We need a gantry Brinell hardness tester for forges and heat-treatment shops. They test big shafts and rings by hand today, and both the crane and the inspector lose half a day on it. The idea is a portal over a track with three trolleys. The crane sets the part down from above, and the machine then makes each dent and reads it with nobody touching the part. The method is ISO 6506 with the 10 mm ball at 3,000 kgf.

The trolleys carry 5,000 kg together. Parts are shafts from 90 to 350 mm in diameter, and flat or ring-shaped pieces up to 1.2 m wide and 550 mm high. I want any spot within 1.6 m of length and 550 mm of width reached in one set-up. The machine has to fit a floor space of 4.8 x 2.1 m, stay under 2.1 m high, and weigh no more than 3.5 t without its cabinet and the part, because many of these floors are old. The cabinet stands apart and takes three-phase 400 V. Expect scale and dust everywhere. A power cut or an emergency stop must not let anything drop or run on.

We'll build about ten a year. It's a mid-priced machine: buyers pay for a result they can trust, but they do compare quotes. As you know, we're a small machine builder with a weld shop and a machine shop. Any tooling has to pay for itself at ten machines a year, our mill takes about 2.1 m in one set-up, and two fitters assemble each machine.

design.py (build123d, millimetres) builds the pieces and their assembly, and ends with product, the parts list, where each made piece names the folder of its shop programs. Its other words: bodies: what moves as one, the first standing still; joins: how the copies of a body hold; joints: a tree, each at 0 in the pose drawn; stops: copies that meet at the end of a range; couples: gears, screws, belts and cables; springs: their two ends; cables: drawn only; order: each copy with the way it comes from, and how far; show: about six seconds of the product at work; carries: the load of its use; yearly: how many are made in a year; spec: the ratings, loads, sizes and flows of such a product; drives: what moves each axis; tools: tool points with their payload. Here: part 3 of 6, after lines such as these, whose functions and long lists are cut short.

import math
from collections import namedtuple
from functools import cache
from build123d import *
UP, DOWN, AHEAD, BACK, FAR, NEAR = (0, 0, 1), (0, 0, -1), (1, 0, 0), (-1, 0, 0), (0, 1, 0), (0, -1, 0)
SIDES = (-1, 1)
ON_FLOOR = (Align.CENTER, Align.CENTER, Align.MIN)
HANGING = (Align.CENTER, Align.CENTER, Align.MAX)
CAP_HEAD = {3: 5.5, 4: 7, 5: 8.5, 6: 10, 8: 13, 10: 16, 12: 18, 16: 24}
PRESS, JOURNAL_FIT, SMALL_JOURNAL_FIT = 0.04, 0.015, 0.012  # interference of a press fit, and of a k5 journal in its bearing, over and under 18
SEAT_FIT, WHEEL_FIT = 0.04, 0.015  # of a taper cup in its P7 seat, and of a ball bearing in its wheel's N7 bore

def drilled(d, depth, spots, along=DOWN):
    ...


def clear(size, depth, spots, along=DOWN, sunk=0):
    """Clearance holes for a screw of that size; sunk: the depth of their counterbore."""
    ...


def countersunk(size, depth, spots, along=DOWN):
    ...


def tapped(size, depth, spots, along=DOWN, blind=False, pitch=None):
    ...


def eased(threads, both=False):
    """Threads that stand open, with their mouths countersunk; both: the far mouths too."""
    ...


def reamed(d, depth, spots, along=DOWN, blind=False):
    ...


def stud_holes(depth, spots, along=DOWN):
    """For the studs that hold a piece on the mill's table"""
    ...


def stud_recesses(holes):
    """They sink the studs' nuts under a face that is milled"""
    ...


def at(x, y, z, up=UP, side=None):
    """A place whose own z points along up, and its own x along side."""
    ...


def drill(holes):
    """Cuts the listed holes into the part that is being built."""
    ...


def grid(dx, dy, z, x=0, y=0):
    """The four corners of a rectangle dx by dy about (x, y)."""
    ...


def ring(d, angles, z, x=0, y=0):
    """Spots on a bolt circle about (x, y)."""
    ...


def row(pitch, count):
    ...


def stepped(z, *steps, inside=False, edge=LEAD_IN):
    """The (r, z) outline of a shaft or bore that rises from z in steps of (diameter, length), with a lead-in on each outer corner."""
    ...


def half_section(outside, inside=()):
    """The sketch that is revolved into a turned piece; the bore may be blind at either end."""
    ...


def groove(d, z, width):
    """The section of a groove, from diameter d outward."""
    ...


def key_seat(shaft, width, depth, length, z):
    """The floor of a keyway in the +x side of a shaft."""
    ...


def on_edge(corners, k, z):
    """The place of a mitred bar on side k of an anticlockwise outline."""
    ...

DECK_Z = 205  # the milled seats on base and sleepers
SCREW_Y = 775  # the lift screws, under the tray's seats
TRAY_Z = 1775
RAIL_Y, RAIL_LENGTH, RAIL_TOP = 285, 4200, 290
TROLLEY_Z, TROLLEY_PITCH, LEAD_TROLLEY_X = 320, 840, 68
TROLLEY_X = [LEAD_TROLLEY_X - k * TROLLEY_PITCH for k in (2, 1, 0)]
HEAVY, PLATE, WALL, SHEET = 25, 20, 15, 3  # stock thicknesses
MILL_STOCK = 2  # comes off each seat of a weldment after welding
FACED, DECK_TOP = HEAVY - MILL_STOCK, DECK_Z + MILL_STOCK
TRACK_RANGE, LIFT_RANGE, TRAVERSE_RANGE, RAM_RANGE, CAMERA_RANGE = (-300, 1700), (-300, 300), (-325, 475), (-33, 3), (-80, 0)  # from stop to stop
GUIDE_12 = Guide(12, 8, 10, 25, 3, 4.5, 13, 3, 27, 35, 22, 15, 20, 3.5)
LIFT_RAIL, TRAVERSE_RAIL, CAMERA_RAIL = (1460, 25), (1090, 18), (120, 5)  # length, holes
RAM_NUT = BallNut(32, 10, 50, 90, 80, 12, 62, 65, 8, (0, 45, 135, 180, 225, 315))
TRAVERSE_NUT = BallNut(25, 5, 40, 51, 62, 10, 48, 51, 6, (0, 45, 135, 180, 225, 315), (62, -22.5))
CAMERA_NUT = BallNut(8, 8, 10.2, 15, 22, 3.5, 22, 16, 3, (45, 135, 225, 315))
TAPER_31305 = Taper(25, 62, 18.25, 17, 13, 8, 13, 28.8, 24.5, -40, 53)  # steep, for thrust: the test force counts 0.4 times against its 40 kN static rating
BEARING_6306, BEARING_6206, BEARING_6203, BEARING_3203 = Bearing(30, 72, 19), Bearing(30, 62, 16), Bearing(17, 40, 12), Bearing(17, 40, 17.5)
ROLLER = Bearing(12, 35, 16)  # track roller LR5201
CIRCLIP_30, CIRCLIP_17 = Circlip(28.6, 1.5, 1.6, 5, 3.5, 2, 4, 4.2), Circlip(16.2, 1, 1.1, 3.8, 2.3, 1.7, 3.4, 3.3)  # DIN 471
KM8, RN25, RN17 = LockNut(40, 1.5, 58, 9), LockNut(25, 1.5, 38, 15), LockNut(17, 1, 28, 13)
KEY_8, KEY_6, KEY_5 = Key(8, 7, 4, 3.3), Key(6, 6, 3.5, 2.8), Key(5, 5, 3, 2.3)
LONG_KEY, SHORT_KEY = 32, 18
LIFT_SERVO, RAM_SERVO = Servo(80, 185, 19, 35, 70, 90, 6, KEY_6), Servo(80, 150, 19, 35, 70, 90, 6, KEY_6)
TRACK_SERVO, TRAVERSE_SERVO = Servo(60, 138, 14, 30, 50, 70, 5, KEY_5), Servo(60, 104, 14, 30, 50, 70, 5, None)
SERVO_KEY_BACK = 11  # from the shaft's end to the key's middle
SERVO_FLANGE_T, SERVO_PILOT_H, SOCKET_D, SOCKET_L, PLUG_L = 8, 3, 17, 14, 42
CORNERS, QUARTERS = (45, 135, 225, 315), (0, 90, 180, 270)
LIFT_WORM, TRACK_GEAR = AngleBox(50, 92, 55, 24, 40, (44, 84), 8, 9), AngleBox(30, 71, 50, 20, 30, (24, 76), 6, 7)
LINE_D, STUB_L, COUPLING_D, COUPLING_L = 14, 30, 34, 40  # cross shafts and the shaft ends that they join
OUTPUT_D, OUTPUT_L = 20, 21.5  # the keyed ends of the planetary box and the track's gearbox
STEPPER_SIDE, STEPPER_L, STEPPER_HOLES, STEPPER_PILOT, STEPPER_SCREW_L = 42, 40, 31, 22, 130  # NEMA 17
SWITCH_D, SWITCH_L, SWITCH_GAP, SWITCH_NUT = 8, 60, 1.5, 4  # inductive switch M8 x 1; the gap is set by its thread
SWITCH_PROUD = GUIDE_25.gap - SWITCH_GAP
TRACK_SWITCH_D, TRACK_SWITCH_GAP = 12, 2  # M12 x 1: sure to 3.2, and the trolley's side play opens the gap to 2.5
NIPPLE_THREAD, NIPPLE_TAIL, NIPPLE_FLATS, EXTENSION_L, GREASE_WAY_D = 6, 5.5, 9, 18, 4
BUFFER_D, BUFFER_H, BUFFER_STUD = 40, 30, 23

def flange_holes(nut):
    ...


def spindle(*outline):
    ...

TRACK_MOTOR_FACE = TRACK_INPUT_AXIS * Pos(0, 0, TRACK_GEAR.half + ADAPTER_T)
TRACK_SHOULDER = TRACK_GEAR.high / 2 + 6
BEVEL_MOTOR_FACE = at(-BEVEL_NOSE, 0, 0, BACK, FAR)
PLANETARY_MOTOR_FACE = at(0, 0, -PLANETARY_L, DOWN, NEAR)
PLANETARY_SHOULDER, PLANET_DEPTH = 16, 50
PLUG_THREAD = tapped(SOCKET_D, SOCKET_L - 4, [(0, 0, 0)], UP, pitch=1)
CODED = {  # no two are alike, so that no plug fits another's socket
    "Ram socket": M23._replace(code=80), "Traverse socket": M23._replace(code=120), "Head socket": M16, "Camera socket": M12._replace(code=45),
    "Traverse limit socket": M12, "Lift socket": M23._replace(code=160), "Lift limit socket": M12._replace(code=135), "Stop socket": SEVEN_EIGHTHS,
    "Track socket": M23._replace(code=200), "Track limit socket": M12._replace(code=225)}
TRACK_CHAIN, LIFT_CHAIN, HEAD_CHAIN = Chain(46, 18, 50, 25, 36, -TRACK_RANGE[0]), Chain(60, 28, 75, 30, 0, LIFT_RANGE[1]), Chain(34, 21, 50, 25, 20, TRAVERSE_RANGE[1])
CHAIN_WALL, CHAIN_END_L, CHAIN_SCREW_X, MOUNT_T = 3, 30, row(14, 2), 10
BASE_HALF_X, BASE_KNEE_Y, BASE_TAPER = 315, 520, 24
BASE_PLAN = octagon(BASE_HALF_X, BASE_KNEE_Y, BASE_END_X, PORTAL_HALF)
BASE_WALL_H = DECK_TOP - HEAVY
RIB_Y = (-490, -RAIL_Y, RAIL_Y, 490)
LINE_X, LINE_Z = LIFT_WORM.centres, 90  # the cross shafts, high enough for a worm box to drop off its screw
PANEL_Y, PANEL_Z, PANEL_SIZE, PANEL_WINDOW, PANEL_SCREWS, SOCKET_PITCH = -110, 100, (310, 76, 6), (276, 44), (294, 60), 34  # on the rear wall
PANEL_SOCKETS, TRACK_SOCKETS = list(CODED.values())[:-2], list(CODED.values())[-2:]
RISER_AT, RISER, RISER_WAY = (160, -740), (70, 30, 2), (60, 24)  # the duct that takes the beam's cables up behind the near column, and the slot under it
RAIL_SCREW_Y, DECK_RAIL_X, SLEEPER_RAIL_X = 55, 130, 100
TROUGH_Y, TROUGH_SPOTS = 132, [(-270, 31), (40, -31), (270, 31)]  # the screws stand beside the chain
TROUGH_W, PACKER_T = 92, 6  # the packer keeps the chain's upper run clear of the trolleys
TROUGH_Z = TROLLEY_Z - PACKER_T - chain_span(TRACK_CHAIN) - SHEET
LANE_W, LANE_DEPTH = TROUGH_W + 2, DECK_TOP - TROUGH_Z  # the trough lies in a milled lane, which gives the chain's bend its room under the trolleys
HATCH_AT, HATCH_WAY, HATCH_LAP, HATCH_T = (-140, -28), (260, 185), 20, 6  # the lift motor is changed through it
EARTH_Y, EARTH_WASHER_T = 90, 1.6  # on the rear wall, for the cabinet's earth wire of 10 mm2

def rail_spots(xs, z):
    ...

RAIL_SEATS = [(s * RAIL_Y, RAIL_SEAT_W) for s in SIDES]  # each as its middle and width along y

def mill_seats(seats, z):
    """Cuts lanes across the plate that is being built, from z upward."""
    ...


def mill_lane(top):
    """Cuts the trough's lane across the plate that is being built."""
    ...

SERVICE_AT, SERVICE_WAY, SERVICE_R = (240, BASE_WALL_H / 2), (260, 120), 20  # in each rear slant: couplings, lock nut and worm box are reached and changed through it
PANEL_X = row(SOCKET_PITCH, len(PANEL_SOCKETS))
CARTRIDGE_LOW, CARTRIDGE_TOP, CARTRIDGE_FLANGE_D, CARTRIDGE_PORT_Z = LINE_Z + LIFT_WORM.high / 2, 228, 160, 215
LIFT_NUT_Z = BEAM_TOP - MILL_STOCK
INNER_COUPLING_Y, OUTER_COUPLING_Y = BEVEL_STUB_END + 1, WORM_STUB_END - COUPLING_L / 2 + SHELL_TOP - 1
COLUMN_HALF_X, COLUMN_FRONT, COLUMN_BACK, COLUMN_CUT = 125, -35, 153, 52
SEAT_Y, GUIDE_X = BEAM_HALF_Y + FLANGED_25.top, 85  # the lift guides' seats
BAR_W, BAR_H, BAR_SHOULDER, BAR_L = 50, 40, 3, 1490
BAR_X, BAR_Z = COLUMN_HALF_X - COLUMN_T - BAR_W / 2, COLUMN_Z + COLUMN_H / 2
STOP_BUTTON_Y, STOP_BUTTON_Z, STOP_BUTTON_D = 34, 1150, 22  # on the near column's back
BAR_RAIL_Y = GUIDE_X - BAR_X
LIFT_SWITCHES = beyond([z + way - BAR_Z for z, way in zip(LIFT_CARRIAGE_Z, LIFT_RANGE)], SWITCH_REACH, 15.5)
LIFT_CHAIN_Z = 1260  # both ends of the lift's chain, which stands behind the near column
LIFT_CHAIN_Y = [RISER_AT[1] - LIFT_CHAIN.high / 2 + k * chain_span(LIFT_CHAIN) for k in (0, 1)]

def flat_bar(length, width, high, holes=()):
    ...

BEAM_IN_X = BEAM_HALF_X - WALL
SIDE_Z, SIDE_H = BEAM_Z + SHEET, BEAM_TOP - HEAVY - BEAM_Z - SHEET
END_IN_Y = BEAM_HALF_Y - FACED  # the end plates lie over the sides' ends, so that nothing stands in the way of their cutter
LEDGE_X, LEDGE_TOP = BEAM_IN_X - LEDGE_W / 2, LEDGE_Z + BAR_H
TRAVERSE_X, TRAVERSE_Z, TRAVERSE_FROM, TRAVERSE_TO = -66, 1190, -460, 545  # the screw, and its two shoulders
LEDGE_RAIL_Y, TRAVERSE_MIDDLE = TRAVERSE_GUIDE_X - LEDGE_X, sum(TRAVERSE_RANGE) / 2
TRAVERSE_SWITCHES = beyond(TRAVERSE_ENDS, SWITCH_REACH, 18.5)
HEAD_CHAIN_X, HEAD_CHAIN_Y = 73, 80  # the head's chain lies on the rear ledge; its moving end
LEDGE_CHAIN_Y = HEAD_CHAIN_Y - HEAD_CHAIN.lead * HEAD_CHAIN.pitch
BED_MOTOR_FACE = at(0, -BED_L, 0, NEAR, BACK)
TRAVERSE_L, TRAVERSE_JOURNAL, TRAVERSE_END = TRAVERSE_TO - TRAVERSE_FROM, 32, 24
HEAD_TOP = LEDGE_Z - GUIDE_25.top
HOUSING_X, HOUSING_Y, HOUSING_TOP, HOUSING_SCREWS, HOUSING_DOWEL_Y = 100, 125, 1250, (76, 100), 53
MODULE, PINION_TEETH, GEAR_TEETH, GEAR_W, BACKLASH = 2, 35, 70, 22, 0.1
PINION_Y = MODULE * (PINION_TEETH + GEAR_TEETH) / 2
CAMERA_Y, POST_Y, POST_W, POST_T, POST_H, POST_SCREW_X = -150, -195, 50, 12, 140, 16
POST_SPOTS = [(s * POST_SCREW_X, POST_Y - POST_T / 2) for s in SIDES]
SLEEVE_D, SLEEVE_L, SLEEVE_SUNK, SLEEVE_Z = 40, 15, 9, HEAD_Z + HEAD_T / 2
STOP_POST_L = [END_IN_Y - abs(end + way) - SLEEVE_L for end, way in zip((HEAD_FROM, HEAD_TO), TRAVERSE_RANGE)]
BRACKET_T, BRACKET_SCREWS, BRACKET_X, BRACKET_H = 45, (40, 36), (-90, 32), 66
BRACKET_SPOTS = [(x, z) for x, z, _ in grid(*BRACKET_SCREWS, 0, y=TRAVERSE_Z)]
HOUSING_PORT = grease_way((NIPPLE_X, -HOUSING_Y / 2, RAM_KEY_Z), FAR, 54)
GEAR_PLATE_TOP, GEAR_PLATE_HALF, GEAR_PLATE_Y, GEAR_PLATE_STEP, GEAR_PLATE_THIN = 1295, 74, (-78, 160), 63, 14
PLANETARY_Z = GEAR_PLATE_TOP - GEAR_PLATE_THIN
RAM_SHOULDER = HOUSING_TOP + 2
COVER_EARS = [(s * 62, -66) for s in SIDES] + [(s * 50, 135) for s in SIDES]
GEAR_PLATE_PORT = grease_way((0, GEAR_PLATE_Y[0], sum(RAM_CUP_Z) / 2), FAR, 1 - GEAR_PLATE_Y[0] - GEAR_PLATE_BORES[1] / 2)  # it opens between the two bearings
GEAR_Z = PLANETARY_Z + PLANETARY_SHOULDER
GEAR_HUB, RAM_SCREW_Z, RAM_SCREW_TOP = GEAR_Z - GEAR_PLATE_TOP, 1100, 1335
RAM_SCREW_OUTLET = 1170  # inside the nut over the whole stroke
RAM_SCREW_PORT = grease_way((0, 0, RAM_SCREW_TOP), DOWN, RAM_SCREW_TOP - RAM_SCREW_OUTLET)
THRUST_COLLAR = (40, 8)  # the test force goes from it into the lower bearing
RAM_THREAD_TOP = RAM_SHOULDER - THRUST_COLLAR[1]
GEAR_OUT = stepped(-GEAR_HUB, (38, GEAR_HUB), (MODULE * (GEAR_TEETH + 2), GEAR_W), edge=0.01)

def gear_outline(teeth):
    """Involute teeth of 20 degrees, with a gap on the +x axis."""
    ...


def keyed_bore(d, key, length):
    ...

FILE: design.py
@cache
def make_ram_gear():
    with BuildPart() as gear:
        extrude(gear_outline(GEAR_TEETH), GEAR_W, dir=UP)
        Cylinder(GEAR_OUT[1][0], GEAR_HUB, align=HANGING)
        keyed_bore(TAPER_31305.bore, KEY_8, GEAR_W)
    return gear.part


@cache
def make_ram_pinion():
    with BuildPart() as pinion:
        extrude(gear_outline(PINION_TEETH), GEAR_W, dir=UP)
        keyed_bore(OUTPUT_D, KEY_6, GEAR_W)
    return pinion.part


@cache
def make_ram_screw():
    with BuildPart() as screw:
        revolve(half_section(stepped(RAM_SCREW_Z, (RAM_NUT.screw, RAM_THREAD_TOP - RAM_SCREW_Z), THRUST_COLLAR,
                                     (TAPER_31305.bore + JOURNAL_FIT, GEAR_PLATE_TOP - 1 - RAM_SHOULDER), (RN25.thread, RAM_SCREW_TOP - GEAR_PLATE_TOP + 1), edge=0.5)), Axis.Z)
        extrude(key_seat(TAPER_31305.bore, KEY_8.width, KEY_8.seat, SHORT_KEY, GEAR_Z + GEAR_W / 2), RAM_NUT.screw, mode=Mode.SUBTRACT)
        drill(RAM_SCREW_PORT)
        drill(drilled(GREASE_WAY_D - 1, RAM_NUT.screw / 2, [(0, 0, RAM_SCREW_OUTLET + GREASE_WAY_D / 2)], AHEAD))
    return screw.part


COVER_WALL, COVER_H, COVER_EAR_T, COVER_PORT_D = 2.4, 44, 4, 18  # the grease gun reaches the screw's nipple through the port


def cover_plan(grow):
    with BuildSketch() as plan:
        Circle(MODULE * (GEAR_TEETH + 2) / 2 + 2 + grow)
        with Locations((0, PINION_Y)):
            Circle(MODULE * (PINION_TEETH + 2) / 2 + 2 + grow)
        Polygon((0, 0), (42 + grow, 40), (38 + grow, PINION_Y), (-38 - grow, PINION_Y), (-42 - grow, 40), align=None)
    return plan.sketch


@cache
def make_gear_cover():
    with BuildPart() as cover:
        extrude(cover_plan(COVER_WALL), COVER_H)
        with BuildSketch():
            for x, y in COVER_EARS:
                SlotCenterPoint((0, PINION_Y if y > 0 else 0), (x, y), 13)
            with Locations((0, PINION_Y)):
                Rectangle(150, PINION_Y, align=(Align.CENTER, Align.MAX), mode=Mode.SUBTRACT)
        extrude(amount=COVER_EAR_T)
        extrude(cover_plan(0), COVER_H - COVER_WALL, mode=Mode.SUBTRACT)
        drill(clear(4, COVER_EAR_T, [(x, y, COVER_EAR_T) for x, y in COVER_EARS]) + drilled(COVER_PORT_D, COVER_WALL, [(0, 0, COVER_H)]))
    return cover.part


NUT_FACE_Y = -HOUSING_Y / 2 - BRACKET_T
BRACKET_HOLES = (clear(8, BRACKET_T, [(x, NUT_FACE_Y, z) for x, z in BRACKET_SPOTS], FAR, 8)
                 + tapped(TRAVERSE_NUT.size, 12, [(TRAVERSE_X + x, NUT_FACE_Y, TRAVERSE_Z + z) for z, x, _ in ring(TRAVERSE_NUT.circle, TRAVERSE_NUT.angles, 0)], FAR, blind=True))


@cache
def make_nut_bracket():
    with BuildPart() as bracket:
        with Locations((BRACKET_X[0], NUT_FACE_Y, TRAVERSE_Z)):
            Box(BRACKET_X[1] - BRACKET_X[0], BRACKET_T, BRACKET_H, align=(Align.MIN, Align.MIN, Align.CENTER))
        drill(drilled(TRAVERSE_NUT.d + 0.2, BRACKET_T, [(TRAVERSE_X, NUT_FACE_Y, TRAVERSE_Z)], FAR) + BRACKET_HOLES)
    return bracket.part


# ---------------------------------------------------------------- camera slide and amplifier board

POST_TOP = HEAD_TOP + POST_H
CAMERA_RAIL_Z = HEAD_TOP + CAMERA_RAIL[0] / 2
SLIDE_Z = HEAD_TOP + GUIDE_12.block_l / 2 - CAMERA_RANGE[0]
CAMERA_STOP = (11.5, POST_Y, SLIDE_Z + (GUIDE_12.block_l + CAP_HEAD[5]) / 2)
CARRIER_X, CARRIER_Y, CARRIER_H = (-24, 53), (POST_Y + GUIDE_12.top, -128), 30
CARRIER_TOP = SLIDE_Z + CARRIER_H / 2
STEPPER_AT, STEPPER_PLATE_T, HOME_SWITCH_AT = (40, -169), 6, (-16, -176)
LENS_D, LENS_Z, LENS_TOP, C_MOUNT, C_MOUNT_L = 30, 1075, 1195, 25.4, 4  # C-mount 1"-32
CAMERA_SIDE, CAMERA_L, CAMERA_PLUG = 29, 42, 22
SHIELD_Z, SHIELD_D, SHIELD_BORE, SHIELD_GRIP, LIGHT_T = 1008, 48, 42, 20, 8
BOARD_SIZE, BOARD_SCREWS, BOARD_Z, STANDOFF_L, STANDOFF_STUD = (56, 90, 1.6), (38, 80), 1145, 10, 6
BOARD_Y = POST_Y - POST_T - STANDOFF_L
BOARD_PLUGS = {"trunk": (28, 20), "light": (28, -4), "cell": (28, -22), "stepper": (7, 45), "home": (-8, 45)}  # where the leads enter, from the board's middle
BOARD_SPOTS = [(x, z) for x, z, _ in grid(*BOARD_SCREWS, 0, y=BOARD_Z)]
POST_HOLES = (tapped(GUIDE_12.screw, POST_T, [(0, POST_Y, CAMERA_RAIL_Z + z) for z in row(GUIDE_12.pitch, CAMERA_RAIL[1])] + [(x, POST_Y, z) for x, z in BOARD_SPOTS], NEAR)
              + tapped(5, POST_T, [CAMERA_STOP], NEAR)
              + tapped(5, 10, [(x, y, HEAD_TOP) for x, y in POST_SPOTS], UP, blind=True) + tapped(5, 8, [(x, y, POST_TOP) for x, y in POST_SPOTS], blind=True))


@cache
def make_camera_post():
    with BuildPart() as post:
        with Locations((0, POST_Y, HEAD_TOP)):
            Box(POST_W, POST_T, POST_H, align=(Align.CENTER, Align.MAX, Align.MIN))
        drill(POST_HOLES)
    return post.part


STEPPER_PLATE_TAPS = tapped(SWITCH_D, STEPPER_PLATE_T, [(*HOME_SWITCH_AT, STEPPER_PLATE_T)], pitch=1)
STEPPER_PLATE_HOLES = (STEPPER_PLATE_TAPS + clear(5, STEPPER_PLATE_T, [(x, y, STEPPER_PLATE_T) for x, y in POST_SPOTS])
                       + clear(3, STEPPER_PLATE_T, grid(STEPPER_HOLES, STEPPER_HOLES, STEPPER_PLATE_T, *STEPPER_AT)))


@cache
def make_stepper_plate():
    x, y, half, back = *STEPPER_AT, STEPPER_SIDE / 2 + 1, POST_Y - POST_T
    with BuildPart() as plate:
        with BuildSketch() as plan:
            Polygon((-POST_W / 2, back), (x + half, back), (x + half, y + half), (x - half, y + half), (x - half, y), (-POST_W / 2, y), align=None)
            fillet(plan.vertices(), 2)
            with Locations(STEPPER_AT):
                Circle(STEPPER_PILOT / 2 + 0.2, mode=Mode.SUBTRACT)
        extrude(amount=STEPPER_PLATE_T)
        drill(STEPPER_PLATE_HOLES)
    return plate.part


CARRIER_GRIP = 7  # metal under the heads of the carriage's screws
CARRIER_SPOTS = [(x, z) for x, z, _ in grid(GUIDE_12.hole_w, GUIDE_12.hole_l, 0, y=SLIDE_Z)]
CARRIER_LOW, LIGHT_LEAD_Y = SLIDE_Z - CARRIER_H / 2, -18.5
CARRIER_RECESS = drilled(CAMERA_NUT.flange_d, CAMERA_NUT.flange_t, [(*STEPPER_AT, CARRIER_LOW)], UP)  # for the heads of the nut's screws
CARRIER_NUT_HOLES = clear(CAMERA_NUT.size, CARRIER_H - CAMERA_NUT.flange_t, ring(CAMERA_NUT.circle, CAMERA_NUT.angles, CARRIER_LOW + CAMERA_NUT.flange_t, *STEPPER_AT), UP)
CARRIER_WAYS = drilled(CAMERA_NUT.d + 0.3, CARRIER_H, [(*STEPPER_AT, CARRIER_LOW)], UP) + drilled(3.5, CARRIER_H, [(0, CAMERA_Y + LIGHT_LEAD_Y, CARRIER_LOW)], UP)
CARRIER_FRONT_HOLES = clear(3, CARRIER_Y[1] - CARRIER_Y[0], [(x, CARRIER_Y[1], z) for x, z in CARRIER_SPOTS], NEAR, CARRIER_Y[1] - CARRIER_Y[0] - CARRIER_GRIP)
CARRIER_SET_HOLE = tapped(5, -CARRIER_X[0] - LENS_D / 2 + 1, [(CARRIER_X[0], CAMERA_Y, SLIDE_Z)], AHEAD)
LENS_BORE = LENS_D + 0.04
FLAG_SPOTS, FLAG_X, FLAG_Y, HOME_GAP = [(-20, CAMERA_Y + y) for y in row(26, 2)], (-16, -8), (-168, -132), 0.5  # the home switch sees the steel flag 1.1 before the stop
FLAG_TAPS, FLAG_HOLES = tapped(3, 7, [(x, y, CARRIER_TOP) for x, y in FLAG_SPOTS], blind=True), clear(3, SHEET, [(x, y, SHEET) for x, y in FLAG_SPOTS])


@cache
def make_home_flag():
    (x0, y0), (x1, x2), (y1, y2) = (CARRIER_X[0], CARRIER_Y[0]), FLAG_X, FLAG_Y
    with BuildPart() as flag:
        with BuildSketch() as plan:
            Polygon((x0, y0), (x2, y0), (x2, y1), (x1, y1), (x1, y2), (x0, y2), align=None)
            fillet(plan.vertices(), 1)
        extrude(amount=SHEET)
        drill(FLAG_HOLES)
    return flag.part


@cache
def make_camera_carrier():
    with BuildPart() as carrier:
        with Locations((CARRIER_X[0], CARRIER_Y[0], SLIDE_Z)):
            Box(CARRIER_X[1] - CARRIER_X[0], CARRIER_Y[1] - CARRIER_Y[0], CARRIER_H, align=(Align.MIN, Align.MIN, Align.CENTER))
        drill(drilled(LENS_BORE, CARRIER_H, [(0, CAMERA_Y, CARRIER_TOP)]) + CARRIER_WAYS + CARRIER_NUT_HOLES)
        drill(CARRIER_RECESS + CARRIER_FRONT_HOLES + CARRIER_SET_HOLE + FLAG_TAPS)
    return carrier.part


SHIELD_TOP = LENS_Z + SHIELD_GRIP
SHIELD_OUT = stepped(SHIELD_Z, (SHIELD_D, SHIELD_TOP - SHIELD_Z), edge=0.5)
SHIELD_IN = stepped(SHIELD_Z, (SHIELD_BORE, LENS_Z - SHIELD_Z), (LENS_BORE, SHIELD_GRIP), inside=True, edge=0.5)
SHIELD_SCREW_Z = LENS_Z + SHIELD_GRIP / 2
SHIELD_HOLES = tapped(5, (SHIELD_D - LENS_D) / 2 + 1, [(-SHIELD_D / 2, 0, SHIELD_SCREW_Z)], AHEAD) + drilled(3.5, SHIELD_GRIP, [(0, LIGHT_LEAD_Y, SHIELD_TOP)])


@cache
def make_light_shield():
    with BuildPart() as shield:
        revolve(half_section(SHIELD_OUT, SHIELD_IN), Axis.Z)
        drill(SHIELD_HOLES)
    return shield.part


@cache
def make_lens():
    with BuildPart() as lens:
        revolve(half_section(stepped(LENS_Z, (LENS_D, LENS_TOP - LENS_Z), (C_MOUNT, C_MOUNT_L), edge=0.3)), Axis.Z)
        drill(drilled(LENS_D - 6, 3, [(0, 0, LENS_Z)], UP))
    return lens.part


CAMERA_THREAD = tapped(C_MOUNT, C_MOUNT_L + 1, [(0, 0, 0)], UP, pitch=25.4 / 32)


@cache
def make_camera():
    with BuildPart() as camera:
        with BuildSketch():
            RectangleRounded(CAMERA_SIDE, CAMERA_SIDE, 2)
        extrude(amount=CAMERA_L)
        Cylinder(7.5, CAMERA_L + CAMERA_PLUG, align=ON_FLOOR)  # with its M12 Ethernet plug
        drill(CAMERA_THREAD)
    return camera.part


STEPPER_THREADS = tapped(3, 4.5, grid(STEPPER_HOLES, STEPPER_HOLES, 0))


def stepper_outline(play=0):
    r = CAMERA_NUT.screw / 2 + play
    return [(r, 2 - STEPPER_L), (r, -30 - play), (11 + play, -30 - play), (11 + play, -10 + play), (r, -10 + play), (r, STEPPER_SCREW_L)]


@cache
def make_stepper():
    with BuildPart() as motor:
        with BuildSketch() as section:
            Rectangle(STEPPER_SIDE, STEPPER_SIDE)
            chamfer(section.vertices(), 4.5)
        extrude(amount=-STEPPER_L)
        Cylinder(STEPPER_PILOT / 2, 2, align=ON_FLOOR)
        add(spindle(*stepper_outline(0.04)), mode=Mode.SUBTRACT)
        drill(STEPPER_THREADS)
    return motor.part


STANDOFF_THREAD = tapped(3, 7, [(0, 0, STANDOFF_L)])


@cache
def make_standoff():
    with BuildPart() as standoff:
        with BuildSketch():
            RegularPolygon(2.75, 6, major_radius=False)
        extrude(amount=STANDOFF_L)
        Cylinder(1.5, STANDOFF_STUD, align=HANGING)
        drill(STANDOFF_THREAD)
    return standoff.part


BOARD_HOLE, BOARD_CORNER = 3.2, 2


@cache
def make_amplifier_board():
    with BuildPart() as board:
        with BuildSketch():
            RectangleRounded(*BOARD_SIZE[:2], BOARD_CORNER)
            with GridLocations(*BOARD_SCREWS, 2, 2):
                Circle(BOARD_HOLE / 2, mode=Mode.SUBTRACT)
        extrude(amount=BOARD_SIZE[2])
    return board.part


# ---------------------------------------------------------------- track: sleepers, rails, rack and cable trough

SLEEPER_X, SLEEPER_W, SLEEPER_HALF = (-1795, -990, 990, 1795), 320, 415
SLEEPER_IN = SLEEPER_HALF - HEAVY
LUG_W, LUG_REACH, LUG_NOSE, ANCHOR_Y, ANCHOR_HOLE = 160, 112, 28, 66, 30  # for M24 anchors, with room to line the sleeper up
JACK_HOLES, JACK_L = tapped(16, PLATE, [(s * 45, 28, PLATE) for s in SIDES]), 30  # four screws level each sleeper to the base's seats
SLEEPER_SEAT = PLATE - MILL_STOCK
SLEEPER_TOP_HOLES = tapped(10, SLEEPER_SEAT, rail_spots((-SLEEPER_RAIL_X, SLEEPER_RAIL_X), SLEEPER_SEAT))
SLEEPER_STUDS = stud_holes(SLEEPER_SEAT, grid(100, 650, SLEEPER_SEAT))


@cache
def make_sleeper_top():
    with BuildPart() as top:
        Box(SLEEPER_W, 2 * SLEEPER_IN, PLATE, align=ON_FLOOR)
        mill_seats(RAIL_SEATS, SLEEPER_SEAT)
        drill(SLEEPER_TOP_HOLES + SLEEPER_STUDS)
        drill(stud_recesses(SLEEPER_STUDS))
    return top.part


def upright_plate(width, high, thick):
    with BuildPart() as plate:
        Box(width, high, thick, align=(Align.CENTER, Align.MIN, Align.MIN))
    return plate.part


@cache
def make_sleeper_side():
    return upright_plate(2 * SLEEPER_IN, DECK_TOP - PLATE, PLATE)


@cache
def make_sleeper_end():
    return upright_plate(SLEEPER_W, DECK_TOP, HEAVY)


@cache
def make_sleeper_rib():  # under each rail
    return upright_plate(SLEEPER_W - 2 * PLATE, DECK_TOP - PLATE, PLATE)


@cache
def make_anchor_lug():
    with BuildPart() as lug:
        with BuildSketch() as plan:
            Polygon((-LUG_W / 2, 0), (LUG_W / 2, 0), (LUG_NOSE, LUG_REACH), (-LUG_NOSE, LUG_REACH), align=None)
            fillet(plan.vertices().group_by(Axis.Y)[-1], LUG_NOSE)
            with Locations((0, ANCHOR_Y)):
                Circle(ANCHOR_HOLE / 2, mode=Mode.SUBTRACT)
        extrude(amount=PLATE)
        drill(JACK_HOLES)
    return lug.part


RAIL_FOOT, RAIL_HEAD, RAIL_WEB, RAIL_NECK, RAIL_ROUND = (140, 15), (75, 30), 45, 39.5, 8  # crane rail A75, DIN 536, bought with its foot, tread and inner flank planed
FOOT_TOP = DECK_Z + RAIL_FOOT[1]
RAIL_SCREW_X = sorted([s * DECK_RAIL_X for s in SIDES] + [x + s * SLEEPER_RAIL_X for x in SLEEPER_X for s in SIDES])
TRACK_MODULE, TRACK_TEETH, RACK_W, RACK_H, RACK_Y = 2, 36, 22, 24, -228  # the rack lies behind the near rail's head
TRACK_PINION_R = TRACK_MODULE * TRACK_TEETH / 2
TRACK_PLAY = 0.5  # of each guide roller on its rail; the pinion stands off the rack by as much
TRACK_PINION_Y = RACK_Y + RACK_W / 2 + TRACK_PINION_R + TRACK_PLAY
STRIKER_X, STRIKER_Y, STRIKER_SIZE, STRIKER_SCREW_X, TRACK_SWITCH_Z = 100, -190, (50, 25, 100), 16, 233
RACK_X, RACK_L = LEAD_TROLLEY_X + sum(TRACK_RANGE) / 2, TRACK_RANGE[1] - TRACK_RANGE[0] + 50
RACK_SCREW_X, RACK_SUNK = row(250, 9), 7
# An end stop is an L: the buffer stands on its leg, and the striker's switch sees its long side over the last 25 of the travel.
CAM_Y, CAM_L, CAM_W, LEG_W, LEG_L, BUFFER_Y, END_STOP_SCREW_X = -210, 80, 34, 30, 44, 24, (-65, -3, 19)
END_STOP_X = [LEAD_TROLLEY_X + way + s * (STRIKER_X + STRIKER_SIZE[0] / 2 + BUFFER_H) for s, way in zip(SIDES, TRACK_RANGE)]
END_STOP_SPOTS = [(end + s * x, CAM_Y - CAM_W / 2) for s, end in zip(SIDES, END_STOP_X) for x in END_STOP_SCREW_X]
# The near rail, which carries the rack, is the master; the far one is set to the gauge in its wide holes.
FOOT_SPOTS = [(x, s * RAIL_SCREW_Y, RAIL_FOOT[1]) for x in RAIL_SCREW_X for s in SIDES]
NEAR_RAIL_HOLES, FAR_RAIL_HOLES, RAIL_WASHER = countersunk(10, RAIL_FOOT[1], FOOT_SPOTS), drilled(14, RAIL_FOOT[1], FOOT_SPOTS), (10.5, 20, 2)
NEAR_RAIL_TAPS = (tapped(6, RAIL_FOOT[1], [(RACK_X + x, RACK_Y + RAIL_Y, RAIL_FOOT[1]) for x in RACK_SCREW_X])
                  + tapped(8, RAIL_FOOT[1], [(x, y + RAIL_Y, RAIL_FOOT[1]) for x, y in END_STOP_SPOTS]))


def crane_rail(holes):
    high, foot, head, web = RAIL_TOP - DECK_Z, RAIL_FOOT[0] / 2, RAIL_HEAD[0] / 2, RAIL_WEB / 2
    half = [(foot, 0), (foot, RAIL_FOOT[1]), (web, RAIL_FOOT[1]), (web, high - RAIL_NECK), (head, high - RAIL_HEAD[1]), (head, high)]
    with BuildPart() as rail:
        with BuildSketch(Plane.YZ) as section:
            Polygon(*half, *[(-y, z) for y, z in half[::-1]], align=None)
            fillet(section.vertices().filter_by(lambda v: abs(v.X) < foot - 1), RAIL_ROUND)
        extrude(amount=RAIL_LENGTH / 2, both=True)
        drill(holes)
    return rail.part


@cache
def make_near_rail():
    return crane_rail(NEAR_RAIL_HOLES + NEAR_RAIL_TAPS)


@cache
def make_far_rail():
    return crane_rail(FAR_RAIL_HOLES)


@cache
def make_rack():  # 24 x 24; rack and pinion are drawn to their pitch lines
    return flat_bar(RACK_L, RACK_W, RACK_H, clear(6, RACK_H, [(x, 0, RACK_H) for x in RACK_SCREW_X], sunk=RACK_SUNK))

@cache
def make_track_pinion():
    with BuildPart() as pinion:
        Cylinder(TRACK_PINION_R, GEAR_W, align=ON_FLOOR)
        keyed_bore(OUTPUT_D, KEY_6, GEAR_W)
    return pinion.part


END_STOP_HOLES = clear(8, HEAVY, [(x, -CAM_W / 2, HEAVY) for x in END_STOP_SCREW_X]) + tapped(8, LEG_W, [(0, BUFFER_Y, HEAVY / 2)], AHEAD)


@cache
def make_end_stop():
    with BuildPart() as stop:
        with BuildSketch() as plan:
            Polygon((-CAM_L, -CAM_W), (LEG_W, -CAM_W), (LEG_W, LEG_L), (0, LEG_L), (0, 0), (-CAM_L, 0), align=None)
            fillet(plan.vertices(), 3)
        extrude(amount=HEAVY)
        drill(END_STOP_HOLES)
    return stop.part


TROUGH_X, TROUGH_H, TROUGH_BEND = (-440, 1040), 22, 3  # the trolleys' chain lies in it over the whole travel
TROLLEY_CHAIN_X = -100  # the chain's moving end, from the leading trolley's middle
TROUGH_CHAIN_X = LEAD_TROLLEY_X + TROLLEY_CHAIN_X + TRACK_CHAIN.lead * TRACK_CHAIN.pitch
SOCKET_BLOCK_X, SOCKET_BLOCK, SOCKET_BLOCK_SCREW_X, TRACK_SOCKET_Y = 1000, (30, 70, 35), row(16, 2), 18  # its screws go through the trough into a sleeper
TROUGH_HOLES = (clear(5, SHEET, [(x, y, SHEET) for x, y in TROUGH_SPOTS] + [(SOCKET_BLOCK_X + x, 0, SHEET) for x in SOCKET_BLOCK_SCREW_X])
                + clear(4, SHEET, [(TROUGH_CHAIN_X + x, 0, SHEET) for x in CHAIN_SCREW_X]))
TROUGH_SLEEPER = 2
TROUGH_SLEEPER_TAPS = [hole for size, middle, spots in ((5, SOCKET_BLOCK_X, SOCKET_BLOCK_SCREW_X), (4, TROUGH_CHAIN_X, CHAIN_SCREW_X))
                       for hole in tapped(size, PLATE - LANE_DEPTH, [(middle + x - SLEEPER_X[TROUGH_SLEEPER], TROUGH_Y, PLATE - LANE_DEPTH) for x in spots])]


@cache
def make_trough_sleeper_top():
    with BuildPart() as top:
        add(make_sleeper_top())
        mill_lane(PLATE)
        drill(TROUGH_SLEEPER_TAPS)
    return top.part


PACKER_HOLES = clear(4, PACKER_T, [(x, 0, PACKER_T) for x in CHAIN_SCREW_X])


@cache
def make_chain_packer():
    return flat_bar(CHAIN_END_L, TRACK_CHAIN.width, PACKER_T, PACKER_HOLES)


@cache
def make_cable_trough():
    with BuildPart() as trough:
        with BuildSketch(Plane.YZ.offset(TROUGH_X[0])):
            RectangleRounded(TROUGH_W, 2 * TROUGH_H, TROUGH_BEND + SHEET, align=(Align.CENTER, Align.MIN))
            with Locations((0, SHEET)):
                RectangleRounded(TROUGH_W - 2 * SHEET, 2 * TROUGH_H, TROUGH_BEND, align=(Align.CENTER, Align.MIN), mode=Mode.SUBTRACT)
            Rectangle(2 * TROUGH_W, 2 * TROUGH_H, mode=Mode.INTERSECT)
        extrude(amount=TROUGH_X[1] - TROUGH_X[0])
        drill(TROUGH_HOLES)
    return trough.part


SOCKET_BLOCK_HOLES = clear(5, SOCKET_BLOCK[2], [(x, 0, SOCKET_BLOCK[2]) for x in SOCKET_BLOCK_SCREW_X]) + [
    hole for s, socket in zip(SIDES, TRACK_SOCKETS) for hole in tapped(socket.thread, SOCKET_BLOCK[0], [(SOCKET_BLOCK[0] / 2, s * TRACK_SOCKET_Y, SOCKET_BLOCK[2] / 2)], BACK, pitch=1.5)]


@cache
def make_socket_block():
    return flat_bar(*SOCKET_BLOCK, SOCKET_BLOCK_HOLES)


# ---------------------------------------------------------------- trolleys, with z = 0 at the underside

TROLLEY_L, TROLLEY_W, TROLLEY_H, POST, CORE_FILLET, ROOM_FILLET = 310, 530, 292, 45, 10, 6
VEE_HALF, VEE_SLOPE = 110, 30
DRAFT, PAD_PROUD = 1, 1  # the walls draw from the windows' sill, and the axles' pads stand proud
VEE_ROOT = TROLLEY_H - VEE_HALF * math.tan(math.radians(VEE_SLOPE))
WHEEL_D, WHEEL_W, WHEEL_X, WHEEL_GAP = 110, 56, 125, 3
AXLE_Z, AXLE_SEAT, AXLE_FIT, AXLE_COLLAR = RAIL_TOP + WHEEL_D / 2 - TROLLEY_Z, 60, 0.03, (40, 8)
ROLLER_X, ROLLER_Y, ROLLER_Z = 85, RAIL_Y - (RAIL_HEAD[0] + ROLLER.d) / 2 - TRACK_PLAY, 271  # the guide rollers
DRAWBAR_X, DRAWBAR_SECTION, DRAWBAR_STEP = 120, (40, 12), 50
AXLE_BORES = [hole for s in SIDES for hole in reamed(BEARING_6306.bore, AXLE_SEAT + 2, [(t * WHEEL_X, s * TROLLEY_W / 2, AXLE_Z) for t in SIDES], (0, -s, 0), blind=True)]
HOOD_SPOTS = [(-32, 65), (-10, 65)]  # from the pinion
STRIKER_SPOTS = [(s * STRIKER_X + t * STRIKER_SCREW_X, STRIKER_Y) for s in SIDES for t in SIDES]
TROLLEY_HOLES = (tapped(12, 24, grid(2 * ROLLER_X, 2 * ROLLER_Y, 0), UP, blind=True) + tapped(16, 25, [(s * DRAWBAR_X, 0, 0) for s in SIDES], UP, blind=True)
                 + tapped(8, 22, [(x, y, 0) for x, y in STRIKER_SPOTS], UP, blind=True)
                 + tapped(TRACK_GEAR.size, 18, grid(*TRACK_GEAR.holes, 0, y=TRACK_PINION_Y), UP, blind=True)
                 + tapped(4, 14, [(TROLLEY_CHAIN_X + x, TROUGH_Y, 0) for x in CHAIN_SCREW_X], UP, blind=True)
                 + tapped(4, 8, [(x, TRACK_PINION_Y + y, 0) for x, y in HOOD_SPOTS], UP, blind=True))
CLAMP_PITCH = (170, 320)
STRAP_THREADS = eased(tapped(16, POST, grid(*CLAMP_PITCH, TROLLEY_H)))  # for the studs of the straps that hold wide work down
FLOOR_STUDS = stud_holes(POST, grid(*CLAMP_PITCH, 0), UP)


def roof(y):
    """The height of the trolley's top at y."""
    return min(VEE_ROOT + abs(y) * math.tan(math.radians(VEE_SLOPE)), TROLLEY_H)


def trolley_block(stock=0):
    """The outside, with this stock on underside, axle pads, top and vee."""
    heel = (POST + stock) * math.tan(math.radians(DRAFT))
    with BuildPart() as block:
        with BuildSketch(Plane.XY.offset(POST)):
            Rectangle(TROLLEY_L, TROLLEY_W - 2 * PAD_PROUD)
        extrude(amount=TROLLEY_H - POST + stock, taper=DRAFT)
        with BuildSketch(Plane.XY.offset(POST)):
            Rectangle(TROLLEY_L, TROLLEY_W + 2 * (stock + heel))
        extrude(amount=-POST - stock, taper=DRAFT)
        extrude(vee(stock), TROLLEY_L, both=True, mode=Mode.SUBTRACT)
    return block.part


def vee(stock=0):
    with BuildSketch(Plane.YZ.shift_origin((0, 0, stock))) as section:
        Polygon((0, VEE_ROOT), (VEE_HALF, TROLLEY_H), (-VEE_HALF, TROLLEY_H), align=None)
        if stock:
            fillet(section.vertices().sort_by(Axis.Y)[0], CORE_FILLET)
    return section.sketch


def end_windows():
    with BuildSketch(Plane.YZ) as windows:
        near, far = POST / 2, TROLLEY_W / 2 - POST
        Polygon((near, POST), (far, POST), *[(y, roof(y) - POST) for y in (far, VEE_HALF, near)], align=None)
        fillet(windows.vertices(), CORE_FILLET)
        mirror(about=Plane.YZ)
    return windows.sketch


def trolley_room(reach):
    """The room between the end frames, which opens into the side windows."""
    with BuildPart() as room:
        with BuildSketch(Plane.YZ):
            Polygon((-reach, POST), (reach, POST), *[(y, roof(y) - POST) for y in (reach, VEE_HALF, 0, -VEE_HALF, -reach)], align=None)
        extrude(amount=TROLLEY_L / 2 - POST, both=True)
        fillet(room.edges().filter_by(Plane.YZ).filter_by(Axis.Z, reverse=True), ROOM_FILLET)
    return room.part


@cache
def make_trolley_body():
    with BuildPart() as body:
        add(trolley_block())
        Box(2 * TROLLEY_L, TROLLEY_W, TROLLEY_H, align=ON_FLOOR, mode=Mode.INTERSECT)  # the axles' pads are milled
        extrude(end_windows(), TROLLEY_L, both=True, mode=Mode.SUBTRACT)
        add(trolley_room(TROLLEY_W), mode=Mode.SUBTRACT)
        drill(AXLE_BORES + TROLLEY_HOLES + STRAP_THREADS + FLOOR_STUDS)
        drill(stud_recesses(FLOOR_STUDS))
    return body.part


AXLE_CLIP_Z = AXLE_COLLAR[1] + 2 * BEARING_6306.width  # axle, wheel and cap have z = 0 on the trolley's side
AXLE_OUT = stepped(-AXLE_SEAT, (BEARING_6306.bore + AXLE_FIT, AXLE_SEAT), AXLE_COLLAR, (BEARING_6306.bore, 2 * BEARING_6306.width + 4))
AXLE_GROOVE = (CIRCLIP_30.groove, AXLE_CLIP_Z, CIRCLIP_30.slot)
WHEEL_FACE = WHEEL_GAP + WHEEL_W
WHEEL_OUT = stepped(WHEEL_GAP, (WHEEL_D, WHEEL_W), edge=2)
WHEEL_IN = stepped(WHEEL_GAP, (63, AXLE_COLLAR[1] - WHEEL_GAP), (BEARING_6306.d - WHEEL_FIT, WHEEL_FACE - AXLE_COLLAR[1]), inside=True)
WHEEL_CAP_OUT = stepped(AXLE_CLIP_Z, (BEARING_6306.d - WHEEL_FIT + 2 * PRESS, WHEEL_FACE - AXLE_CLIP_Z))
CAP_RECESS, CAP_JACK = 6, 8  # with the plug out, a screw in the thread jacks the cap off the axle's end
WHEEL_CAP_IN = [(31.5, AXLE_CLIP_Z), (31.5, AXLE_CLIP_Z + CAP_RECESS)]
WHEEL_CAP_HOLE = tapped(CAP_JACK, WHEEL_FACE - AXLE_CLIP_Z - CAP_RECESS, [(0, 0, WHEEL_FACE)])


@cache
def make_stub_axle():
    with BuildPart() as axle:
        revolve(half_section(AXLE_OUT), Axis.Z)
        revolve(groove(*AXLE_GROOVE), Axis.Z, mode=Mode.SUBTRACT)
    return axle.part


@cache
def make_wheel():
    with BuildPart() as wheel:
        revolve(half_section(WHEEL_OUT, WHEEL_IN), Axis.Z)
    return wheel.part


@cache
def make_wheel_cap():
    with BuildPart() as cap:
        revolve(half_section(WHEEL_CAP_OUT, WHEEL_CAP_IN), Axis.Z)
        drill(WHEEL_CAP_HOLE)
    return cap.part


SPACER_L = TROLLEY_Z - ROLLER_Z - ROLLER.width
SPACER_OUT, SPACER_IN = stepped(0, (22, SPACER_L), edge=0.5), [(6.25, 0), (6.25, SPACER_L)]


@cache
def make_roller_spacer():
    with BuildPart() as spacer:
        revolve(half_section(SPACER_OUT, SPACER_IN), Axis.Z)
    return spacer.part


DRAWBAR_SPAN = TROLLEY_PITCH - 2 * DRAWBAR_X
DRAWBAR_L = DRAWBAR_SPAN + DRAWBAR_SECTION[0]
DRAWBAR_HOLES = clear(16, DRAWBAR_SECTION[1], [(x, 0, DRAWBAR_SECTION[1]) for x in (-DRAWBAR_SPAN / 2, *(DRAWBAR_SPAN / 2 - k * DRAWBAR_STEP for k in range(3)))])


@cache
def make_drawbar():
    return flat_bar(DRAWBAR_L, *DRAWBAR_SECTION, DRAWBAR_HOLES)


STRIKER_Z = TROLLEY_Z - STRIKER_SIZE[2]
STRIKER_HOLES = (clear(8, STRIKER_SIZE[2], [(s * STRIKER_SCREW_X, 0, STRIKER_SIZE[2]) for s in SIDES])
                 + tapped(TRACK_SWITCH_D, STRIKER_SIZE[1], [(0, STRIKER_SIZE[1] / 2, TRACK_SWITCH_Z - STRIKER_Z)], NEAR, pitch=1))


@cache
def make_striker():
    return flat_bar(*STRIKER_SIZE, STRIKER_HOLES)


HOOD_R, HOOD_WALL, HOOD_DROP, HOOD_H, HOOD_OPEN = 41, 3, 106, 34, -30  # a finger guard round the track's pinion, open toward the rack
HOOD_WEB_X, HOOD_WEB_Y, HOOD_WEB_W, HOOD_WEB_T, HOOD_FOOT = -21, TRACK_GEAR.half + 1, 38, 6, 22
HOOD_HOLES = clear(4, HOOD_WEB_T, [(x, y, -HOOD_WEB_T) for x, y in HOOD_SPOTS], UP)


@cache
def make_pinion_hood():
    with BuildPart() as hood:
        with BuildSketch(Plane.XY.offset(-HOOD_DROP)):
            Circle(HOOD_R + HOOD_WALL)
            with Locations((HOOD_WEB_X, 0)):
                Rectangle(HOOD_WEB_W, HOOD_WEB_Y, align=(Align.CENTER, Align.MIN))
            with Locations((0, HOOD_OPEN)):
                Rectangle(3 * HOOD_R, HOOD_R, align=(Align.CENTER, Align.MAX), mode=Mode.SUBTRACT)
            Circle(CAP_HEAD[8] / 2 + 1.5, mode=Mode.SUBTRACT)
        extrude(amount=HOOD_H)
        with Locations((0, 0, HOOD_WALL - HOOD_DROP)):
            Cylinder(HOOD_R, HOOD_H, align=ON_FLOOR, mode=Mode.SUBTRACT)
        with Locations((HOOD_WEB_X, HOOD_WEB_Y, 0)):
            Box(HOOD_WEB_W, HOOD_WEB_T, HOOD_DROP, align=(Align.CENTER, Align.MIN, Align.MAX))
            Box(HOOD_WEB_W, HOOD_FOOT, HOOD_WEB_T, align=(Align.CENTER, Align.MIN, Align.MAX))
        drill(HOOD_HOLES)
    return hood.part


SHAFT_D, SHAFT_L, SHAFT_X, SHAFT_GROOVES = 160, 2220, -875, row(792, 3)
SHAFT_Z = TROLLEY_Z + VEE_ROOT + SHAFT_D / 2 / math.cos(math.radians(VEE_SLOPE))


@cache
def make_sample_shaft():
    with BuildPart() as shaft:
        revolve(half_section(stepped(-SHAFT_L / 2, (SHAFT_D, SHAFT_L), edge=3)), Axis.Z)
        for z in SHAFT_GROOVES:
            revolve(groove(SHAFT_D - 12, z - 7, 14), Axis.Z, mode=Mode.SUBTRACT)
    return shaft.part


# ---------------------------------------------------------------- where the copies stand

HERE, TURNED, FLIP = Location(), Rot(0, 0, 180), Rot(0, 180, 0)
BOTH = (TURNED, HERE)  # near and far, or front and rear


def heads(places, holes, behind=False):
    """Where screws stand in the clearance holes of the pieces at these places; behind: from the holes' other end."""
    return [place * at(*(Vector(h.at) + Vector(h.along) * (h.depth if behind else h.sunk)), h.along if behind else tuple(-v for v in h.along))
            for place in places for h in holes if h.kind == "drill"]


def nut_screws(places, nut):
    return heads(places, flange_holes(nut))


def rail_screws(places, guide, count):
    return [place * Pos(x, 0, guide.high - guide.sunk) for place in places for x in row(guide.pitch, count)]


def servo_screws(place, servo):
    return [place * at(*spot, DOWN) for spot in ring(servo.circle, CORNERS, -SERVO_FLANGE_T)]


def plug_of(place, servo):
    return place * at(servo.flange / 2 + SOCKET_L - PLUG_THREAD[0].depth, 0, -servo.length / 2, AHEAD)


def key_in(shaft, key, z):
    return at(shaft / 2 - key.seat, 0, z, AHEAD, UP)


def servo_key(place, servo):
    return place * key_in(servo.shaft, servo.key, servo.shaft_l - SERVO_KEY_BACK)


def mouth(place, way, side=UP):
    """Where a nipple stands in the grease way of the piece at that place; an angled one points along side."""
    return place * at(*way[0].at, tuple(-v for v in way[0].along), side)


COLUMNS = [turn * Pos(0, SCREW_Y, 0) for turn in BOTH]
DECK, TRAY = Pos(0, 0, BASE_WALL_H), Pos(0, 0, TRAY_Z)
SLANTS = [turn * flip * on_edge(BASE_PLAN, 1, 0) for turn in BOTH for flip in (HERE, Pos(0, 0, BASE_WALL_H) * FLIP)]
SCREW_AXES = [Pos(0, s * SCREW_Y, 0) for s in SIDES]
LIFT_BARS = [at(t * BAR_X, s * (SEAT_Y + BAR_H), BAR_Z, (0, -s, 0), (0, 0, -s * t)) for s in SIDES for t in (1, -1)]  # the first carries the switches
LIFT_RAILS = [bar * Pos(0, BAR_RAIL_Y, BAR_H) for bar in LIFT_BARS]
LIFT_NUTS = [column * Pos(0, 0, LIFT_NUT_Z) for column in COLUMNS]
STOP_RINGS = [axis * end for end in (Pos(0, 0, CARTRIDGE_TOP) * Rot(0, 0, CORNERS[0]), at(0, 0, TRAY_Z, DOWN)) for axis in SCREW_AXES]
BASE_RIBS = [at(0, y + PLATE / 2, 0, NEAR) for y in RIB_Y]
WORM_BOXES = [SCREW_AXES[0] * Pos(0, 0, LINE_Z) * Rot(180, 0, 0), SCREW_AXES[1] * Pos(0, 0, LINE_Z)]
BEVEL_BOX = Pos(LINE_X, 0, LINE_Z)
PANEL = at(BASE_HALF_X, PANEL_Y, PANEL_Z, AHEAD)
BEAM_SIDES = [turn * at(BEAM_IN_X, 0, SIDE_Z, AHEAD) for turn in BOTH]
LEDGES = [turn * at(LEDGE_X, 0, LEDGE_TOP, DOWN, FAR) for turn in BOTH]
TRAVERSE_RAILS = [ledge * Pos(s * TRAVERSE_MIDDLE, LEDGE_RAIL_Y, BAR_H) for s, ledge in zip(SIDES, LEDGES)]
BED, END_BLOCK = Pos(TRAVERSE_X, TRAVERSE_FROM, TRAVERSE_Z), Pos(TRAVERSE_X, TRAVERSE_TO, TRAVERSE_Z)
TRAVERSE_AXIS = BED * at(0, 0, 0, FAR)
INNER_COUPLINGS, OUTER_COUPLINGS = ([at(LINE_X, s * y, LINE_Z, (0, -s, 0), (s * t, 0, 0)) for s in SIDES] for y, t in ((INNER_COUPLING_Y, 1), (OUTER_COUPLING_Y, -1)))
COUPLINGS = INNER_COUPLINGS + [TRAVERSE_AXIS * Pos(0, 0, -TRAVERSE_JOURNAL - TRAVERSE_END - 2)]
HUB_ENDS = [turn * Pos(0, 0, -COUPLING_L / 2) for turn in (TURNED, FLIP * Rot(0, 0, 90))]
TRAVERSE_NUT_AT = at(TRAVERSE_X, NUT_FACE_Y, TRAVERSE_Z, NEAR, UP)
PLANETARY = Pos(0, PINION_Y, PLANETARY_Z)
PINION_TURN, GEAR_TURN = Rot(0, 0, 90), Rot(0, 0, 90)  # a tooth of the pinion stands in a gap of the gear
CAMERA_RAIL_AT = at(0, POST_Y, CAMERA_RAIL_Z, FAR, UP)
STEPPER = at(*STEPPER_AT, POST_TOP + STEPPER_PLATE_T, DOWN)
STEPPER_PLATE, BOARD = Pos(0, 0, POST_TOP), at(0, BOARD_Y, BOARD_Z, NEAR)
SLEEPERS, TROLLEYS = [Pos(x, 0, 0) for x in SLEEPER_X], [Pos(x, 0, TROLLEY_Z) for x in TROLLEY_X]
RAILS = [Pos(0, s * RAIL_Y, DECK_Z) for s in SIDES]
HUBS = [trolley * at(t * WHEEL_X, s * TROLLEY_W / 2, AXLE_Z, (0, s, 0)) for trolley in TROLLEYS for s in SIDES for t in SIDES]
ROLLERS = [Pos(x, y, z) for trolley in TROLLEY_X for x, y, z in grid(2 * ROLLER_X, 2 * ROLLER_Y, ROLLER_Z, trolley)]
TRACK_BOX = at(LEAD_TROLLEY_X, TRACK_PINION_Y, TROLLEY_Z - TRACK_GEAR.high / 2, DOWN)
STRIKERS = [Pos(LEAD_TROLLEY_X + s * STRIKER_X, STRIKER_Y, STRIKER_Z) for s in SIDES]
END_STOPS = [Pos(END_STOP_X[0], CAM_Y, FOOT_TOP + HEAVY) * FLIP, Pos(END_STOP_X[1], CAM_Y, FOOT_TOP)]
TROUGH, SOCKET_BLOCK_AT = Pos(0, TROUGH_Y, TROUGH_Z), Pos(SOCKET_BLOCK_X, TROUGH_Y, TROUGH_Z + SHEET)
DRAWBARS = [Pos(x + TROLLEY_PITCH / 2, 0, TROLLEY_Z - DRAWBAR_SECTION[1]) for x in TROLLEY_X[:2]]
MOTORS = {"Lift": (BEVEL_BOX * BEVEL_MOTOR_FACE * FLIP, LIFT_SERVO), "Traverse": (BED * BED_MOTOR_FACE * FLIP, TRAVERSE_SERVO),
          "Ram": (PLANETARY * PLANETARY_MOTOR_FACE * FLIP, RAM_SERVO), "Track": (TRACK_BOX * TRACK_MOTOR_FACE * FLIP, TRACK_SERVO)}
ELBOW_LEAN = 24  # the ram motor's plug is turned up toward its cable
RAM_PLUG = at(*plug_of(*MOTORS["Ram"]).position, FAR, UP) * Rot(0, 0, ELBOW_LEAN)
OUTPUT_ENDS = [PLANETARY * PINION_TURN * Pos(0, 0, PLANETARY_SHOULDER), TRACK_BOX * Pos(0, 0, TRACK_SHOULDER)]
HOME_SWITCH_Z = CARRIER_TOP + SHEET + HOME_GAP
SWITCHES = ([bar * at(x, y, BAR_H + SWITCH_PROUD, DOWN) for bar, spots in ((LIFT_BARS[0], LIFT_SWITCHES), (LEDGES[1], TRAVERSE_SWITCHES)) for x, y, _ in spots]
            + [Pos(*HOME_SWITCH_AT, HOME_SWITCH_Z)])
SWITCH_NUT_AT = [BAR_H + SWITCH_PROUD] * 4 + [POST_TOP + STEPPER_PLATE_T - HOME_SWITCH_Z]
TRACK_SWITCHES = [at(striker.position.X, CAM_Y + TRACK_SWITCH_GAP, TRACK_SWITCH_Z, FAR) for striker in STRIKERS]
EXTENSIONS = [mouth(HERE, way) for way in (HOUSING_PORT, GEAR_PLATE_PORT)]  # the head is greased from above, through the beam's window
CHAINS = {  # each with its fixed and its moving end
    "Track": (TRACK_CHAIN, at(TROUGH_CHAIN_X, TROUGH_Y, TROUGH_Z + SHEET, UP, BACK), at(LEAD_TROLLEY_X + TROLLEY_CHAIN_X, TROUGH_Y, TROLLEY_Z - PACKER_T, DOWN, BACK)),
    "Lift": (LIFT_CHAIN, *[at(RISER_AT[0], y, LIFT_CHAIN_Z, way, UP) for y, way in zip(LIFT_CHAIN_Y, (FAR, NEAR))]),
    "Head": (HEAD_CHAIN, at(HEAD_CHAIN_X, LEDGE_CHAIN_Y, LEDGE_TOP, UP, FAR), at(HEAD_CHAIN_X, HEAD_CHAIN_Y, PLANETARY_Z - MOUNT_T, DOWN, FAR))}
UNDER = Pos(0, 0, -MOUNT_T)
STOP_POSTS = [at(0, s * END_IN_Y, SLEEVE_Z, (0, -s, 0)) for s in SIDES]
SLEEVES = [post * Pos(0, 0, length) for post, length in zip(STOP_POSTS, STOP_POST_L)]
SOCKETS = dict(zip(CODED, [PANEL * Pos(x, 0, PANEL_SIZE[2]) for x in PANEL_X]
                   + [SOCKET_BLOCK_AT * at(SOCKET_BLOCK[0] / 2, s * TRACK_SOCKET_Y, SOCKET_BLOCK[2] / 2, AHEAD) for s in SIDES]))
GLANDS = [SOCKET_BLOCK_AT * at(-SOCKET_BLOCK[0] / 2, s * TRACK_SOCKET_Y, SOCKET_BLOCK[2] / 2, BACK) for s in SIDES]
STOP_PANEL = at(COLUMN_HALF_X, -SCREW_Y - STOP_BUTTON_Y, STOP_BUTTON_Z, AHEAD)
EARTH = at(BASE_HALF_X, EARTH_Y, PANEL_Z, AHEAD)

PLACES = {
    "Base deck": [DECK],
    "Base front": [at(-BASE_HALF_X, 0, 0, AHEAD)],
    "Base rear": [at(BASE_HALF_X - HEAVY, 0, 0, AHEAD)],
    "Base slant": SLANTS[::3],
    "Service wall": SLANTS[1:3],
    "Service cover": [wall * at(SERVICE_AT[0], 0, SERVICE_AT[1], NEAR) for wall in SLANTS[1:3]],
    "Base end": [turn * on_edge(BASE_PLAN, 2, 0) for turn in BOTH],
    "Base rib": BASE_RIBS,
    "Hatch cover": [Pos(*HATCH_AT, DECK_TOP)],
    "Earth washer": [EARTH],
